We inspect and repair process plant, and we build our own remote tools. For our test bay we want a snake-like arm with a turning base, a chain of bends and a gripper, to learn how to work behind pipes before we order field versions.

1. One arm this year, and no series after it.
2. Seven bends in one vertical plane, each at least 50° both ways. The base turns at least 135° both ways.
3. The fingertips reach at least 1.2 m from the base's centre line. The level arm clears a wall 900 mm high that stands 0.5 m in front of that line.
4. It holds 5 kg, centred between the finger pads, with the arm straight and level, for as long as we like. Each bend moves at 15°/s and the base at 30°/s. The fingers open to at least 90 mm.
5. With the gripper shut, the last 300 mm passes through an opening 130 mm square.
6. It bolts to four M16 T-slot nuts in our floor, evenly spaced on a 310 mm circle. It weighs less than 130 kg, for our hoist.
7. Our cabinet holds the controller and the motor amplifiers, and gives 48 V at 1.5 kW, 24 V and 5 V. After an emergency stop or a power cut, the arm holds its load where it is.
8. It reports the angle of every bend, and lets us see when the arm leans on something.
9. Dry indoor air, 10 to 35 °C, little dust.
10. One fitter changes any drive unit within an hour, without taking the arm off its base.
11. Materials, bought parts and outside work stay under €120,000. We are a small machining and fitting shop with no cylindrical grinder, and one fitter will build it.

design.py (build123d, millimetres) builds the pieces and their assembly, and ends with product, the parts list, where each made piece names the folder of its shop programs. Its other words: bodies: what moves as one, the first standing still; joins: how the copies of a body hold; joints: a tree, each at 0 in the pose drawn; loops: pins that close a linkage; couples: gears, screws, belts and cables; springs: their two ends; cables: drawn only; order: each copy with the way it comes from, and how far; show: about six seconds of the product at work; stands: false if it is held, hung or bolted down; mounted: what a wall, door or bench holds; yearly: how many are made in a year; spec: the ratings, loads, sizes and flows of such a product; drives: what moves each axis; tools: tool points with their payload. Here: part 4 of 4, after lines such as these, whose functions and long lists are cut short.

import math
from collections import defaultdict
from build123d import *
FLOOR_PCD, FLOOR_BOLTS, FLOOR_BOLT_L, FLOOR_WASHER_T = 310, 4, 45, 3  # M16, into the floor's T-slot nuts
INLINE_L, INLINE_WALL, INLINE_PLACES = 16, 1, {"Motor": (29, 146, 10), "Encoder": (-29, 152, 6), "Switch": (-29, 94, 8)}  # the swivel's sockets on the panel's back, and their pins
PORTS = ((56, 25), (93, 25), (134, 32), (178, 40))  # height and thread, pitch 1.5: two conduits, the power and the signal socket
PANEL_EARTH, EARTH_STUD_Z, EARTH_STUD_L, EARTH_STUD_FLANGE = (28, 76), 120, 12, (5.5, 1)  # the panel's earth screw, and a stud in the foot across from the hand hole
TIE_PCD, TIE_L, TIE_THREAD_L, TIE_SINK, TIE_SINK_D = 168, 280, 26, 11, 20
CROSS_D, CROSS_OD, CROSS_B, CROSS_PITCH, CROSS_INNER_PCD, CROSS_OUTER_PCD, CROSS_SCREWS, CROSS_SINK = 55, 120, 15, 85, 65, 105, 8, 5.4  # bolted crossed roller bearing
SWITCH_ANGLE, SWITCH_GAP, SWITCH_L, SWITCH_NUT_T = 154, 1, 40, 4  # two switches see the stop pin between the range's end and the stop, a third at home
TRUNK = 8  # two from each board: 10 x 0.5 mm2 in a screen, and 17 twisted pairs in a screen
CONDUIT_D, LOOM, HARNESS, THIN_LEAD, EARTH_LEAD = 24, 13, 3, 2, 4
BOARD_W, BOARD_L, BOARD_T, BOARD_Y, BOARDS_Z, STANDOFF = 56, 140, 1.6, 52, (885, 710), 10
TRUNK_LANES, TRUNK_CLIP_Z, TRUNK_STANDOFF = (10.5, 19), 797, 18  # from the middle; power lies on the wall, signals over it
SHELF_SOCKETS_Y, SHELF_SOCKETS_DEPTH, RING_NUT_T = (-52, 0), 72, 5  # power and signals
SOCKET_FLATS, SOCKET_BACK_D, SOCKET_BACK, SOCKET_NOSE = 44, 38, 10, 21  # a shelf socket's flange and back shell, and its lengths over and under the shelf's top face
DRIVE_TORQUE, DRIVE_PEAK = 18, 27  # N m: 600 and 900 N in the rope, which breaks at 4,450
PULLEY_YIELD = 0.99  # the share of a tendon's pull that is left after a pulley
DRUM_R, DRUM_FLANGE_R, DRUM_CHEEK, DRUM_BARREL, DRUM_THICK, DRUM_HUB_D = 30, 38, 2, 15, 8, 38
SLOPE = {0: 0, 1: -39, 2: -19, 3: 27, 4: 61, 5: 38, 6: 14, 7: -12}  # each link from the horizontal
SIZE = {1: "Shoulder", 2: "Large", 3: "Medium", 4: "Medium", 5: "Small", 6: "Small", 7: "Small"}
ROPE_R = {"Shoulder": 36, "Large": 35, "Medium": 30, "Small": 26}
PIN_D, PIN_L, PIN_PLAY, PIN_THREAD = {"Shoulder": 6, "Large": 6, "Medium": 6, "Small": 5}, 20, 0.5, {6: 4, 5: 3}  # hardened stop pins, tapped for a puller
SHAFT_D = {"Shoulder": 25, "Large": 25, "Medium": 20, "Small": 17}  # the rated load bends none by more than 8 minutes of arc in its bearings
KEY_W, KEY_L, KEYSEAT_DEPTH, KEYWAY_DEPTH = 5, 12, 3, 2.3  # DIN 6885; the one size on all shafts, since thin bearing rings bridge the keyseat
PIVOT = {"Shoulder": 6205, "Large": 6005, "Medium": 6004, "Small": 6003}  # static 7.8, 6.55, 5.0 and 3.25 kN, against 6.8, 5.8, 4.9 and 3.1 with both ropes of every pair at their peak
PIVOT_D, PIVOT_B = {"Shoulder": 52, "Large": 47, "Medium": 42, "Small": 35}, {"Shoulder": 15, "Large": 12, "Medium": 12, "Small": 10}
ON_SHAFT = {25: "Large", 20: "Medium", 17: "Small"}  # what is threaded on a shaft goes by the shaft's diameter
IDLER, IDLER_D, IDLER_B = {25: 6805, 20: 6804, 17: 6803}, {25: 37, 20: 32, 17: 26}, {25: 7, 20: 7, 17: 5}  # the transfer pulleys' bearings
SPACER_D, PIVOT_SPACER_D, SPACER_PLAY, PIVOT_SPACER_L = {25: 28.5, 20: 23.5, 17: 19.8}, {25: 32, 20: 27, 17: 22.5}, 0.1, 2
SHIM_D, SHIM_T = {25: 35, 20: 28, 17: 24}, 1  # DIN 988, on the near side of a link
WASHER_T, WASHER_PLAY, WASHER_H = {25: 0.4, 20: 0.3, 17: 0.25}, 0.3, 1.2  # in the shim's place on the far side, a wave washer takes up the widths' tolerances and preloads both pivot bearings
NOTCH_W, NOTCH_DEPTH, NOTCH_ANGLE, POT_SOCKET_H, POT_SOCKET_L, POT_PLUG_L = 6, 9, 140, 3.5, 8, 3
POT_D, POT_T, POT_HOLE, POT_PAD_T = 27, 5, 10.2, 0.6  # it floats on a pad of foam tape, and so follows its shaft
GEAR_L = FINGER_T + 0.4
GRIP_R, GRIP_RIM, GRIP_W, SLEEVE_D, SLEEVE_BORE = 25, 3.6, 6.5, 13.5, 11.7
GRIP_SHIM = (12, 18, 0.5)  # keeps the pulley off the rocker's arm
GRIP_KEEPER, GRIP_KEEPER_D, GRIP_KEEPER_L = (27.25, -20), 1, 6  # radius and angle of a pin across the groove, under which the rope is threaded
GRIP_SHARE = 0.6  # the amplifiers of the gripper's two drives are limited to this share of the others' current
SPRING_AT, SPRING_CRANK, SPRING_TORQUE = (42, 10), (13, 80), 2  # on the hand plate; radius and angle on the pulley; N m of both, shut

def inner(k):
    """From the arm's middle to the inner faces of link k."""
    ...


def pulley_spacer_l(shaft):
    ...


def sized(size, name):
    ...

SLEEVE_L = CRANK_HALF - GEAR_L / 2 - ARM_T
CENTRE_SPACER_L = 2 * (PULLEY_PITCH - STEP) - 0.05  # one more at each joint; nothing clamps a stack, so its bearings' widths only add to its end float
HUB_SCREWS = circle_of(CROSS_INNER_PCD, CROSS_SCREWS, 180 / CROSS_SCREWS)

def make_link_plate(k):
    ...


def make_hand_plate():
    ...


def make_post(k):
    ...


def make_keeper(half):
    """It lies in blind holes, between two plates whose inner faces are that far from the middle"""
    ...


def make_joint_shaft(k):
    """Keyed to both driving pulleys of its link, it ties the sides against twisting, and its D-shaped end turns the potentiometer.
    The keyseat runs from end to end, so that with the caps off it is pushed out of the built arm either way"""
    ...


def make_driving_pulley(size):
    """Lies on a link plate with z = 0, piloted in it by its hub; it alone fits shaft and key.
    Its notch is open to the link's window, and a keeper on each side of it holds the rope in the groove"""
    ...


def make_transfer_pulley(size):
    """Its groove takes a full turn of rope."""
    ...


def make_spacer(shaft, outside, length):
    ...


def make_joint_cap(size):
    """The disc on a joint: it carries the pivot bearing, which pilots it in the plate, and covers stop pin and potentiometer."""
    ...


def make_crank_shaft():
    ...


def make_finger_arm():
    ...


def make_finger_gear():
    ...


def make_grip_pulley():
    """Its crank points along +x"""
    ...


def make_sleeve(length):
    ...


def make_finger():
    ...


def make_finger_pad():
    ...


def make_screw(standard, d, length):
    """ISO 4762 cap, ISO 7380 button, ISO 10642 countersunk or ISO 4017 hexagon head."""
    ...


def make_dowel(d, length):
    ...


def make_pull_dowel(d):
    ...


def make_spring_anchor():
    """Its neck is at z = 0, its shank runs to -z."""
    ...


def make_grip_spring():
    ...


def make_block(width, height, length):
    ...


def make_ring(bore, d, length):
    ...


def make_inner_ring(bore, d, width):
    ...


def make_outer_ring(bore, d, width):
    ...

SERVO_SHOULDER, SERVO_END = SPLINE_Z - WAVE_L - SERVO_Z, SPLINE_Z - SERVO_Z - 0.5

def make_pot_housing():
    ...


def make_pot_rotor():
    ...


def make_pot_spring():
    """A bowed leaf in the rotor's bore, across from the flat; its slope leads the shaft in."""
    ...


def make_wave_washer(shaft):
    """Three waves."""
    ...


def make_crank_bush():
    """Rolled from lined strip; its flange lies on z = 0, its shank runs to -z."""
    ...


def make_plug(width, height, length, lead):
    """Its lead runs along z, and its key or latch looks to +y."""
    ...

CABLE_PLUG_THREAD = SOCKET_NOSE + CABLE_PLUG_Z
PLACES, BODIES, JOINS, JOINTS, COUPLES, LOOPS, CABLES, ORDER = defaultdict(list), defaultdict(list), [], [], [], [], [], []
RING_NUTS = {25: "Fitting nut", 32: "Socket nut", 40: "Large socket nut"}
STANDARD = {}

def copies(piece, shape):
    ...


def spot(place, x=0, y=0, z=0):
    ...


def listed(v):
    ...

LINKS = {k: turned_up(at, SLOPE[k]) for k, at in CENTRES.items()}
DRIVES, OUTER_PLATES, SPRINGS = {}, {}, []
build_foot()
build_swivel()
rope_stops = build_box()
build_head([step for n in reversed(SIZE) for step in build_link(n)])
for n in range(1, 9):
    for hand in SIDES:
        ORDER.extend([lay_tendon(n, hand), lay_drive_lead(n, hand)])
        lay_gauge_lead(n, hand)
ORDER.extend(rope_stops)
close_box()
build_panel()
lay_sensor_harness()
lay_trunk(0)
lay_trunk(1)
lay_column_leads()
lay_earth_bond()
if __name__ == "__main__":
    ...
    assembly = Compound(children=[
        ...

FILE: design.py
        *copies("Medium pulley bearing outer ring", make_outer_ring(20, IDLER_D[20], IDLER_B[20])),  # Medium pulley bearing outer ring
        *copies("Pulley bearing inner ring", make_inner_ring(17, IDLER_D[17], IDLER_B[17])),  # Pulley bearing inner ring
        *copies("Pulley bearing outer ring", make_outer_ring(17, IDLER_D[17], IDLER_B[17])),  # Pulley bearing outer ring
        *copies("Large pulley spacer", make_spacer(25, SPACER_D, pulley_spacer_l(25))),  # Large pulley spacer
        *copies("Medium pulley spacer", make_spacer(20, SPACER_D, pulley_spacer_l(20))),  # Medium pulley spacer
        *copies("Pulley spacer", make_spacer(17, SPACER_D, pulley_spacer_l(17))),  # Pulley spacer
        *copies("Large centre spacer", make_spacer(25, SPACER_D, CENTRE_SPACER_L)),  # Large centre spacer
        *copies("Medium centre spacer", make_spacer(20, SPACER_D, CENTRE_SPACER_L)),  # Medium centre spacer
        *copies("Centre spacer", make_spacer(17, SPACER_D, CENTRE_SPACER_L)),  # Centre spacer
        *copies("Large pivot spacer", make_spacer(25, PIVOT_SPACER_D, PIVOT_SPACER_L)),  # Large pivot spacer
        *copies("Medium pivot spacer", make_spacer(20, PIVOT_SPACER_D, PIVOT_SPACER_L)),  # Medium pivot spacer
        *copies("Pivot spacer", make_spacer(17, PIVOT_SPACER_D, PIVOT_SPACER_L)),  # Pivot spacer
        *copies("Large pivot shim", make_ring(25, SHIM_D[25], SHIM_T)),  # Large pivot shim
        *copies("Medium pivot shim", make_ring(20, SHIM_D[20], SHIM_T)),  # Medium pivot shim
        *copies("Pivot shim", make_ring(17, SHIM_D[17], SHIM_T)),  # Pivot shim
        *copies("Large wave washer", make_wave_washer(25)),  # Large wave washer
        *copies("Medium wave washer", make_wave_washer(20)),  # Medium wave washer
        *copies("Wave washer", make_wave_washer(17)),  # Wave washer
        *copies("Shoulder pivot bearing inner ring", make_inner_ring(SHAFT_D["Shoulder"], PIVOT_D["Shoulder"], PIVOT_B["Shoulder"])),  # Shoulder pivot bearing inner ring
        *copies("Shoulder pivot bearing outer ring", make_outer_ring(SHAFT_D["Shoulder"], PIVOT_D["Shoulder"], PIVOT_B["Shoulder"])),  # Shoulder pivot bearing outer ring
        *copies("Large pivot bearing inner ring", make_inner_ring(SHAFT_D["Large"], PIVOT_D["Large"], PIVOT_B["Large"])),  # Large pivot bearing inner ring
        *copies("Large pivot bearing outer ring", make_outer_ring(SHAFT_D["Large"], PIVOT_D["Large"], PIVOT_B["Large"])),  # Large pivot bearing outer ring
        *copies("Medium pivot bearing inner ring", make_inner_ring(SHAFT_D["Medium"], PIVOT_D["Medium"], PIVOT_B["Medium"])),  # Medium pivot bearing inner ring
        *copies("Medium pivot bearing outer ring", make_outer_ring(SHAFT_D["Medium"], PIVOT_D["Medium"], PIVOT_B["Medium"])),  # Medium pivot bearing outer ring
        *copies("Pivot bearing inner ring", make_inner_ring(SHAFT_D["Small"], PIVOT_D["Small"], PIVOT_B["Small"])),  # Pivot bearing inner ring
        *copies("Pivot bearing outer ring", make_outer_ring(SHAFT_D["Small"], PIVOT_D["Small"], PIVOT_B["Small"])),  # Pivot bearing outer ring
        *copies("Joint shaft 1", make_joint_shaft(1)),  # Joint shaft 1
        *copies("Shaft key", make_block(KEY_W, KEY_W, KEY_L)),  # Shaft key
        *copies("Stop pin 6x20", make_pull_dowel(6)),  # Stop pin 6x20
        *copies("Shoulder joint cap", make_joint_cap("Shoulder")),  # Shoulder joint cap
        *copies("Potentiometer housing", make_pot_housing()),  # Potentiometer housing
        *copies("Potentiometer rotor", make_pot_rotor()),  # Potentiometer rotor
        *copies("Potentiometer spring", make_pot_spring()),  # Potentiometer spring
        *copies("Potentiometer pad", make_ring(POT_HOLE + 1, POT_D, POT_PAD_T)),  # Potentiometer pad
        *copies("Potentiometer socket", make_block(NOTCH_W - 0.2, POT_SOCKET_H, POT_SOCKET_L)),  # Potentiometer socket
        *copies("Potentiometer plug", make_plug(4.3, 3.2, POT_PLUG_L, 2)),  # Potentiometer plug
        *copies("Countersunk screw M3x16", make_screw("ISO10642", 3, 16)),  # Countersunk screw M3x16
        *copies("Link plate 2", make_link_plate(2)),  # Link plate 2
        *copies("Large driving pulley", make_driving_pulley("Large")),  # Large driving pulley
        *copies("Large transfer pulley", make_transfer_pulley("Large")),  # Large transfer pulley
        *copies("Large joint cap", make_joint_cap("Large")),  # Large joint cap
        *copies("Post 2", make_post(2)),  # Post 2
        *copies("Rope keeper 2", make_keeper(inner(2))),  # Rope keeper 2
        *copies("Joint shaft 2", make_joint_shaft(2)),  # Joint shaft 2
        *copies("Link plate 3", make_link_plate(3)),  # Link plate 3
        *copies("Medium driving pulley", make_driving_pulley("Medium")),  # Medium driving pulley
        *copies("Post 3", make_post(3)),  # Post 3
        *copies("Rope keeper 3", make_keeper(inner(3))),  # Rope keeper 3
        *copies("Medium transfer pulley", make_transfer_pulley("Medium")),  # Medium transfer pulley
        *copies("Joint shaft 3", make_joint_shaft(3)),  # Joint shaft 3
        *copies("Medium joint cap", make_joint_cap("Medium")),  # Medium joint cap
        *copies("Link plate 4", make_link_plate(4)),  # Link plate 4
        *copies("Post 4", make_post(4)),  # Post 4
        *copies("Rope keeper 4", make_keeper(inner(4))),  # Rope keeper 4
        *copies("Joint shaft 4", make_joint_shaft(4)),  # Joint shaft 4
        *copies("Link plate 5", make_link_plate(5)),  # Link plate 5
        *copies("Small driving pulley", make_driving_pulley("Small")),  # Small driving pulley
        *copies("Post 5", make_post(5)),  # Post 5
        *copies("Rope keeper 5", make_keeper(inner(5))),  # Rope keeper 5
        *copies("Small transfer pulley", make_transfer_pulley("Small")),  # Small transfer pulley
        *copies("Joint shaft 5", make_joint_shaft(5)),  # Joint shaft 5
        *copies("Stop pin 5x20", make_pull_dowel(5)),  # Stop pin 5x20
        *copies("Small joint cap", make_joint_cap("Small")),  # Small joint cap
        *copies("Link plate 6", make_link_plate(6)),  # Link plate 6
        *copies("Post 6", make_post(6)),  # Post 6
        *copies("Rope keeper 6", make_keeper(inner(6))),  # Rope keeper 6
        *copies("Joint shaft 6", make_joint_shaft(6)),  # Joint shaft 6
        *copies("Hand plate", make_hand_plate()),  # Hand plate
        *copies("Crank bush", make_crank_bush()),  # Crank bush
        *copies("Post 7", make_post(7)),  # Post 7
        *copies("Rope keeper 7", make_keeper(inner(7))),  # Rope keeper 7
        *copies("Finger", make_finger()),  # Finger
        *copies("Finger pad", make_finger_pad()),  # Finger pad
        *copies("Finger arm", make_finger_arm()),  # Finger arm
        *copies("Finger gear", make_finger_gear()),  # Finger gear
        *copies("Dowel 6x30", make_dowel(6, 30)),  # Dowel 6x30
        *copies("Crank shaft", make_crank_shaft()),  # Crank shaft
        *copies("Crank sleeve", make_sleeve(SLEEVE_L)),  # Crank sleeve
        *copies("Rocker sleeve", make_sleeve(GEAR_L)),  # Rocker sleeve
        *copies("Grip pulley", make_grip_pulley()),  # Grip pulley
        *copies("Grip shim", make_ring(*GRIP_SHIM)),  # Grip shim
        *copies("Dowel 1x6", make_dowel(GRIP_KEEPER_D, GRIP_KEEPER_L)),  # Dowel 1x6
        *copies("Spring anchor", make_spring_anchor()),  # Spring anchor
        *copies("Grip spring", make_grip_spring()),  # Grip spring
        *copies("Joint shaft 7", make_joint_shaft(7)),  # Joint shaft 7
    ])

ALLOY, BRONZE, BRIGHT, DARK, OLIVE = "aluminium 6061-T6", "#62563f anodised aluminium", "aluminium", "#17151a paint", "#4a5238 paint"


def made(name, material=ALLOY, finish=BRONZE, **more):
    return {name: {"folder": name.lower().replace(" ", "_"), "material": material, "finish": finish, **more}}


def thread(d, pitch, start, end, male=False):
    return {"male": male, "d": d, "pitch": pitch, "from": listed(start), "to": listed(end)}


def bought(name, sold_as, material, finish, grams, **more):
    return {name: {"bought": sold_as, "material": material, "finish": finish, "grams": grams, **more}}


TENDON_DRIVE = f"DC servo actuator 48 V 80 W, strain wave gearing 100 to 1, {DRIVE_TORQUE} N m, {DRIVE_PEAK} N m peak, 30 rpm, with RS-422 line-driver encoder, 24 V spring brake and screened lead"
SWIVEL_MOTOR = "DC servo motor 48 V 250 W, 0.8 N m, 3000 rpm, with shaft seal, multi-turn absolute encoder and 24 V spring brake"
REDUCER = "strain wave reducer, cup component set 25, 100 to 1, 67 N m"
CROSS = "bolted crossed roller bearing 55 x 120 x 15, static 29.5 kN"
GUIDE = "rope pulley 56 x 6.5 on a ball bearing, bore 6, inner ring 8 wide, 1.5 kN"
POT = "hollow-shaft potentiometer 27 x 5, conductive plastic, 5k, 340 degrees, D bore 6 with a leaf spring against backlash"
CONNECTORS = (("Power", PORTS[2][1], "48 V, 24 V and earth, 55 pins 7.5 A"), ("Signal", PORTS[3][1], "5 V, 128 pins 3 A"))
PIECES = {}
for entry in [
    *[made(n, "mild steel S235", DARK) for n in ("Foot flange", "Foot tube", "Foot ring", "Gusset")],
    made("Collar", finish="#4c4c44 anodised aluminium"),
    *[made(n) for n in ("Column", "Column cap", "Turntable", "Motor plate", "Far motor plate", "Centre plate", "Rear wall", "Tie plate", "Lead clamp", "Near cheek", "Far cheek", "Hand plate")],
    *[made(f"Link plate {k}") for k in range(1, 7)],
    *[made(n, finish=BRIGHT) for n in ("Motor adapter", "Drum", "Top plate", "Cross bar", "Grip pulley", "Rocker sleeve", "Crank sleeve")],
    *[made(f"{size} {n}", finish=BRIGHT) for size in ROPE_R for n in ("driving pulley", "transfer pulley", "joint cap")],
    *[made(n, "steel C45", "blackened steel") for n in ("Output hub", "Clamp ring", "Drum shaft", "Finger gear")],
    made("Crank shaft", "alloy steel 42CrMo4", "blackened steel"),
    *[made(n, finish="#4a4234 anodised aluminium") for n in ("Finger", "Finger arm")],
    *[made(n, "stainless steel 303", "stainless steel") for n in ("Guide keeper", *[f"{rod} {k}" for rod in ("Post", "Rope keeper") for k in SIZE])],
    *[made(sized(size, f"{n} spacer"), "stainless steel 303", "stainless steel") for size in ON_SHAFT.values() for n in ("Pulley", "Pivot", "Centre")],
    *[made(f"Joint shaft {k}", "hardened shaft steel", "steel") for k in SIZE],
    made("Socket panel", "aluminium 5052-H32", DARK),
    *[made(n, "aluminium 5052-H32") for n in ("Board cover", "Socket shelf")],
    made("Tension beam", "aluminium 7075-T6", BRIGHT),
    made("Finger pad", "rubber NBR", "#e2b21c rubber"),
    made("Winch board", "FR4", "green plastic"),
    bought("Tendon drive case", TENDON_DRIVE, "steel", DARK, 1900),
    bought("Tendon drive output", TENDON_DRIVE, "steel C45", "steel", 110),
    bought("Swivel motor case", SWIVEL_MOTOR, "steel", DARK, 2900),
    bought("Swivel motor shaft", SWIVEL_MOTOR, "steel C45", "steel", 55, threads=[thread(4, 0.7, (0, 0, SERVO_END), (0, 0, SERVO_END - 12))]),
    bought("Circular spline", REDUCER, "cast iron", "grey steel", 210),
    bought("Flexspline", REDUCER, "alloy steel", "bright steel", 84),
    bought("Wave generator", REDUCER, "bearing steel", "bright steel", 126),
    bought("Swivel bearing outer ring", CROSS, "bearing steel", "ground steel", 631),
    bought("Swivel bearing inner ring", CROSS, "bearing steel", "ground steel", 369, threads=[thread(5, 0.8, (x, y, CROSS_B), (x, y, 0)) for x, y in HUB_SCREWS]),
    bought("End washer", "large or penny washer M4, 16 x 1.2, zinc steel", "steel", "zinc steel", 1.8),
    bought("Limit switch", "inductive proximity switch M8 x 40, flush, 24 V, normally closed, with plug-in lead", "stainless steel", "stainless steel", 15, threads=[thread(8, 1, (0, 0, SWITCH_L), (0, 0, 0), True)]),
    bought("Guide pulley wheel", GUIDE, "aluminium", BRIGHT, 37),
    bought("Guide pulley hub", GUIDE, "bearing steel", "steel", 6),
    bought("Strain gauge", "foil strain gauge, full bridge 1000 ohm, with leads and cover", "polyimide", "#b8702a plastic", 0.3),
    bought("Potentiometer housing", POT, "PBT-GF30", "black plastic", 4),
    bought("Potentiometer rotor", POT, "PBT-GF30", "white plastic", 1),
    bought("Potentiometer spring", POT, "stainless spring steel", "stainless steel", 0.01, flexible=True),
    bought("Potentiometer pad", f"ring of double-sided acrylic foam tape, {POT_D} x {POT_PAD_T}", "foam", "grey plastic", 0.2),
    bought("Rope stop", "copper stop sleeve for aircraft cable 3/32 in, pressed to 6 x 6 with hand pliers, 2,600 N", "copper", "copper", 1.3),
    bought("Rope nipple", "stop 6 x 10, swaged at full strength on galvanised aircraft cable 3/32 in, 7 x 19, 4,450 N", "stainless steel", "stainless steel", 2),
    bought("Grip spring", "extension spring with loops, wire 1.4, 9 outside, 73 long inside the loops, 2.1 N/mm, initial tension 13 N", "spring steel", "zinc steel", 13),
    bought("Spring anchor", "grooved pin with neck 4 x 12, DIN 1469", "steel", "zinc steel", 1.1),
    bought("Shaft key", "parallel key 5 x 5 x 12 with square ends, DIN 6885 B", "steel C45", "steel", 2.4),
    *[bought(sized(size, "Pivot shim"), f"shim ring {d} x {SHIM_D[d]} x {SHIM_T}, steel, DIN 988", "steel", "steel", round(0.0062 * (SHIM_D[d] ** 2 - d * d), 1)) for d, size in ON_SHAFT.items()],
    *[bought(sized(ON_SHAFT[d], "Wave washer"), f"wave washer {d} x {SHIM_D[d]} x {WASHER_T[d]}, three waves, about {force} N at its working height", "spring steel", "blackened steel", grams, flexible=True)
      for d, force, grams in ((25, 60, 1.4), (20, 40, 0.7), (17, 30, 0.4))],
    bought("Grip shim", "shim ring 12 x 18 x 0.5, steel, DIN 988", "steel", "steel", 0.6),
    bought("Friction shim", "diamond-coated friction shim for a strain wave cup 25", "steel", "nickel", 1.3),
    bought("Crank bush", "flanged composite bush 8 x 10 x 5.5, flange 15", "steel", "bronze", 1.9),
    bought("Cable tie", "cable tie 4.8 x 300, nylon, 220 N", "PA6", "black plastic", 1.7, flexible=True),
    *[bought(name, f"P-clip {d}, nylon, for M4", "PA6", "black plastic", grams) for name, d, grams in (("Harness clip", HARNESS, 0.5), ("Trunk clip", TRUNK, 0.8))],
    bought("Bundle clip", "self-adhesive cable clip 11", "PA6", "black plastic", 0.5),
    bought("Standoff", f"hexagon standoff M3 x {STANDOFF}, male and female", "brass", "brass", 2.1, threads=[thread(3, 0.5, (0, 0, 0), (0, 0, -6), True), thread(3, 0.5, (0, 0, STANDOFF), (0, 0, STANDOFF - 7.5))]),
    bought("Clip standoff", f"hexagon standoff M4 x {TRUNK_STANDOFF}, male and female", "brass", "brass", 6.3, threads=[thread(4, 0.7, (0, 0, 0), (0, 0, -8), True), thread(4, 0.7, (0, 0, TRUNK_STANDOFF), (0, 0, TRUNK_STANDOFF - 10))]),
    bought("Earth stud", f"weld stud M4 x {EARTH_STUD_L}, ISO 13918 PT, steel 4.8, copper plated", "steel", "copper", 1.3, threads=[thread(4, 0.7, (0, 0, EARTH_STUD_L), (0, 0, EARTH_STUD_FLANGE[1]), True)]),
    bought("Conduit fitting", "conduit fitting M25, straight, with strain relief", "PA6", "black plastic", 20, threads=[thread(25, 1.5, (0, 0, 0), (0, 0, -10), True)]),
    *[bought(name, f"lock nut M{size} x 1.5", "brass", "nickel", grams, threads=[thread(size, 1.5, (0, 0, RING_NUT_T), (0, 0, 0))]) for (size, name), grams in zip(RING_NUTS.items(), (10, 13, 24))],
    *[bought(f"{name} socket", f"keyed circular connector, panel socket M{size}, {rating}", "aluminium", OLIVE, 2 * size, threads=[thread(size, 1.5, (0, 0, 0), (0, 0, -10), True)]) for name, size, rating in CONNECTORS],
    *[bought(f"{name} shelf socket", f"keyed circular connector, jam nut socket M{size} with back shell, {rating}", "aluminium", OLIVE, 2 * size, threads=[thread(size, 1.5, (0, 0, 0), (0, 0, -SOCKET_NOSE), True)])
      for name, size, rating in CONNECTORS],
    *[bought(f"{name} conduit plug", f"keyed circular connector, cable plug M{size} with a back shell that grips a conduit, {rating}", "aluminium", OLIVE, 2.5 * size, threads=[thread(size, 1.5, (0, 0, 0), (0, 0, -CABLE_PLUG_THREAD))])
      for name, size, rating in CONNECTORS],
    *[bought(name, "Micro-Fit 3.0 plug, keyed and latching, 12 pins 5 A", "PA6", "black plastic", 1.5) for name in ("Drive plug", "Power plug")],
    bought("Signal plug", "JST PUD plug, keyed and latching, 34 pins 3 A", "PA6", "white plastic", 2),
    *[bought(name, f"JST PH plug, keyed, {pins} pins 2 A", "PA6", "white plastic", pins / 40) for name, pins in (("Gauge plug", 4), ("Harness plug", 9))],
    *[bought(f"{name} plug", f"Micro-Fit 3.0 plug, keyed and latching, {pins} pins 5 A", "PA6", "black plastic", pins / 8) for name, (_, _, pins) in INLINE_PLACES.items()],
    *[bought(f"{name} socket", f"Micro-Fit 3.0 in-line socket, {pins} pins 5 A, in a self-adhesive holder", "PA6", "black plastic", pins / 4) for name, (_, _, pins) in INLINE_PLACES.items()],
    bought("Potentiometer socket", "PicoBlade in-line socket, keyed, 3 pins 1 A", "PA6", "white plastic", 0.15),
    bought("Potentiometer plug", "PicoBlade plug, keyed, 3 pins 1 A", "PA6", "white plastic", 0.05),
    bought("Bond lug", "ring terminal M4, 4 mm2, toothed to bite through paint and anodising", "copper", "tin", 1),
    *[{f"{kind} bearing {ring} ring": {"bought": f"BEARING {number}"}} for ring in ("inner", "outer")
      for kind, number in (*[(sized(size, "Pivot"), n) for size, n in PIVOT.items()], *[(sized(ON_SHAFT[d], "Pulley"), n) for d, n in IDLER.items()], ("Drum", 6901))],
    bought("Floor bolt", f"hexagon bolt M16 x {FLOOR_BOLT_L}, class 8.8, for the floor's T-slot nuts", "steel", "zinc steel", 100),
    {"Floor washer": {"bought": "ISO7089 M16"}, "Switch nut": {"bought": "ISO4035 M8x1"}},
    bought("Stop pin 8x30", "hardened dowel pin 8 m6 x 30, steel, ISO 8734", "hardened steel, 60 HRC", "ground steel", 11.8),
    *[bought(f"Stop pin {d}x{PIN_L}", f"hardened dowel pin {d} m6 x {PIN_L}, ground, tapped M{tap} for a puller, ISO 8735", "hardened steel, 60 HRC", "ground steel", round(0.0055 * d * d * PIN_L, 1)) for d, tap in PIN_THREAD.items()],
    {"Tie rod": {"bought": f"ROD M8x{TIE_L}"}, "Tie nut": {"bought": "ISO4032 M8"}, "Earth nut": {"bought": "ISO4032 M4"}},
    *[{name: {"bought": sold_as}} for name, sold_as in STANDARD.items()],
]:
    PIECES.update(entry)


def tendon_torque(k, drum_torque):
    """The drive is coupled: the lifting tendons of links k to 7 all wrap joint k, and their torques add up. Tendon j has passed j pulleys."""
    return round(sum(drum_torque / DRUM_R * PULLEY_YIELD ** j for j in range(k, 8)) * ROPE_R[SIZE[k]], 1)


def grip_torque(drum_torque):
    """Of both tendons on both cranks, less the springs'."""
    return round(2 * GRIP_SHARE * drum_torque / DRUM_R * PULLEY_YIELD ** 8 * GRIP_R - SPRING_TORQUE, 1)


def posture(*bends, **more):
    """Joint values that give each link these turns from the one before."""
    return {**{f"pitch {k}": bend - SLOPE[k] + SLOPE[k - 1] for k, bend in enumerate(bends, 1)}, **more}


product = {
    "name": "CT Arm I, coupled tendon-driven manipulator",
    "yearly": 1,
    "pieces": PIECES,
    "bodies": dict(BODIES),
    "joins": JOINS,
    "joints": JOINTS,
    "loops": LOOPS,
    "couples": COUPLES,
    "springs": SPRINGS,
    # A pitch joint is worked by its own pair of drives and by all the pairs beyond it: "by" names the drive that lifts its link, "with" one of the joints that share it, and the rating is the sum
    "drives": [
        {"joint": "swivel", "by": ["Swivel motor case-1", "Swivel motor shaft-1"], "rated": 50, "peak": 100, "speed": 30, "brake": True},
        *[{"joint": f"pitch {k}", "by": DRIVES[k, -1 if k % 2 else 1], "rated": tendon_torque(k, DRIVE_TORQUE), "peak": tendon_torque(k, DRIVE_PEAK), "speed": 15, "brake": True,
           **({"with": f"pitch {k - 1}"} if k > 1 else {})} for k in SIZE],
        {"joint": "grip", "by": DRIVES[8, 1], "rated": grip_torque(DRIVE_TORQUE), "peak": grip_torque(DRIVE_PEAK), "speed": 63, "brake": True, "with": "pitch 7"},
    ],
    "tools": [{"on": "Hand plate-1", "at": listed(spot(LINKS[7], 240)), "payload_kg": 5}],
    # Rails, all from the cabinet through the foot's two sockets. Its two-channel emergency stop opens the brake output at once; the amplifiers hold the ropes for 0.1 s, until the brakes have closed, and then a contactor cuts 48 V.
    # All are extra-low voltage from fused supplies, and each amplifier limits its drive's current:
    #   48 V, 1.5 kW: 17 servo amplifiers. Each tendon drive (2.1 A, 3.2 A peak, on 0.5 mm2) by the power conduit, the shelf's socket, a trunk, J9 and J1 to J4 of its board and its own lead; the swivel motor (6.5 A, 12 A peak, on three pins and 3 x 0.75 mm2 a pole) by its tail, its plug in the foot and its lead in the column.
    #   24 V, 5 A, the brake output, switched by the stop relay and the controller: 17 brakes (0.25 A each) by the same cables; a 33 V suppressor on each board lets them close in 0.02 s.
    #   24 V, 0.1 A, never switched: the swivel's three normally closed switches, by the switch plug and the signal socket. Two go to the stop circuit; the home switch goes to an input, and masters the motor's absolute encoder.
    #   5 V, 1.5 A: 17 encoders. A tendon drive's sends A and B by RS-422 line drivers, each on a screened twisted pair, by J1 to J4, J10, a trunk, the signal conduit and the signal socket to a terminated receiver and its counter.
    #   5 V, 0.2 A, on cores and a return of its own: 16 gauge bridges (J5 to J8, amplified on the board about 2.5 V) and 7 potentiometers (a plug at each cap, harness, J11 of the upper far board), by J10 and the same way to the analogue inputs.
    #   Earth: three pins of the power socket, with 2.5 mm2 to the panel's earth screw and on to the stud in the foot, and three cores up the power conduit to the shelf's socket and the lug on the rear wall. Screens and drive cases reach that wall by the boards' frame planes and standoffs.
    "cables": CABLES,
    "order": ORDER,
    "show": [
        {"move": posture(-30, -15, -5, 5, 5, 0, -10, swivel=-45, grip=-18), "seconds": 1.4},
        {"move": {"grip": 27}, "seconds": 0.6},
        {"move": posture(-4, 3, 24, 22, 15, -14, -22, swivel=20), "seconds": 1.4},
        {"move": posture(-12, 40, 27, 45, 47, 41, 45, swivel=0), "seconds": 1.6},
        {"move": {"grip": 0}, "seconds": 0.5},
        {"move": {f"pitch {k}": 0 for k in SIZE}, "seconds": 1.5},
    ],
    "stands": False,
    "mounted": ["Foot flange-1", *[f"Floor bolt-{n + 1}" for n in range(FLOOR_BOLTS)]],
    "spec": {"grams": 100000, "volts": 48, "watts": 1500},
}
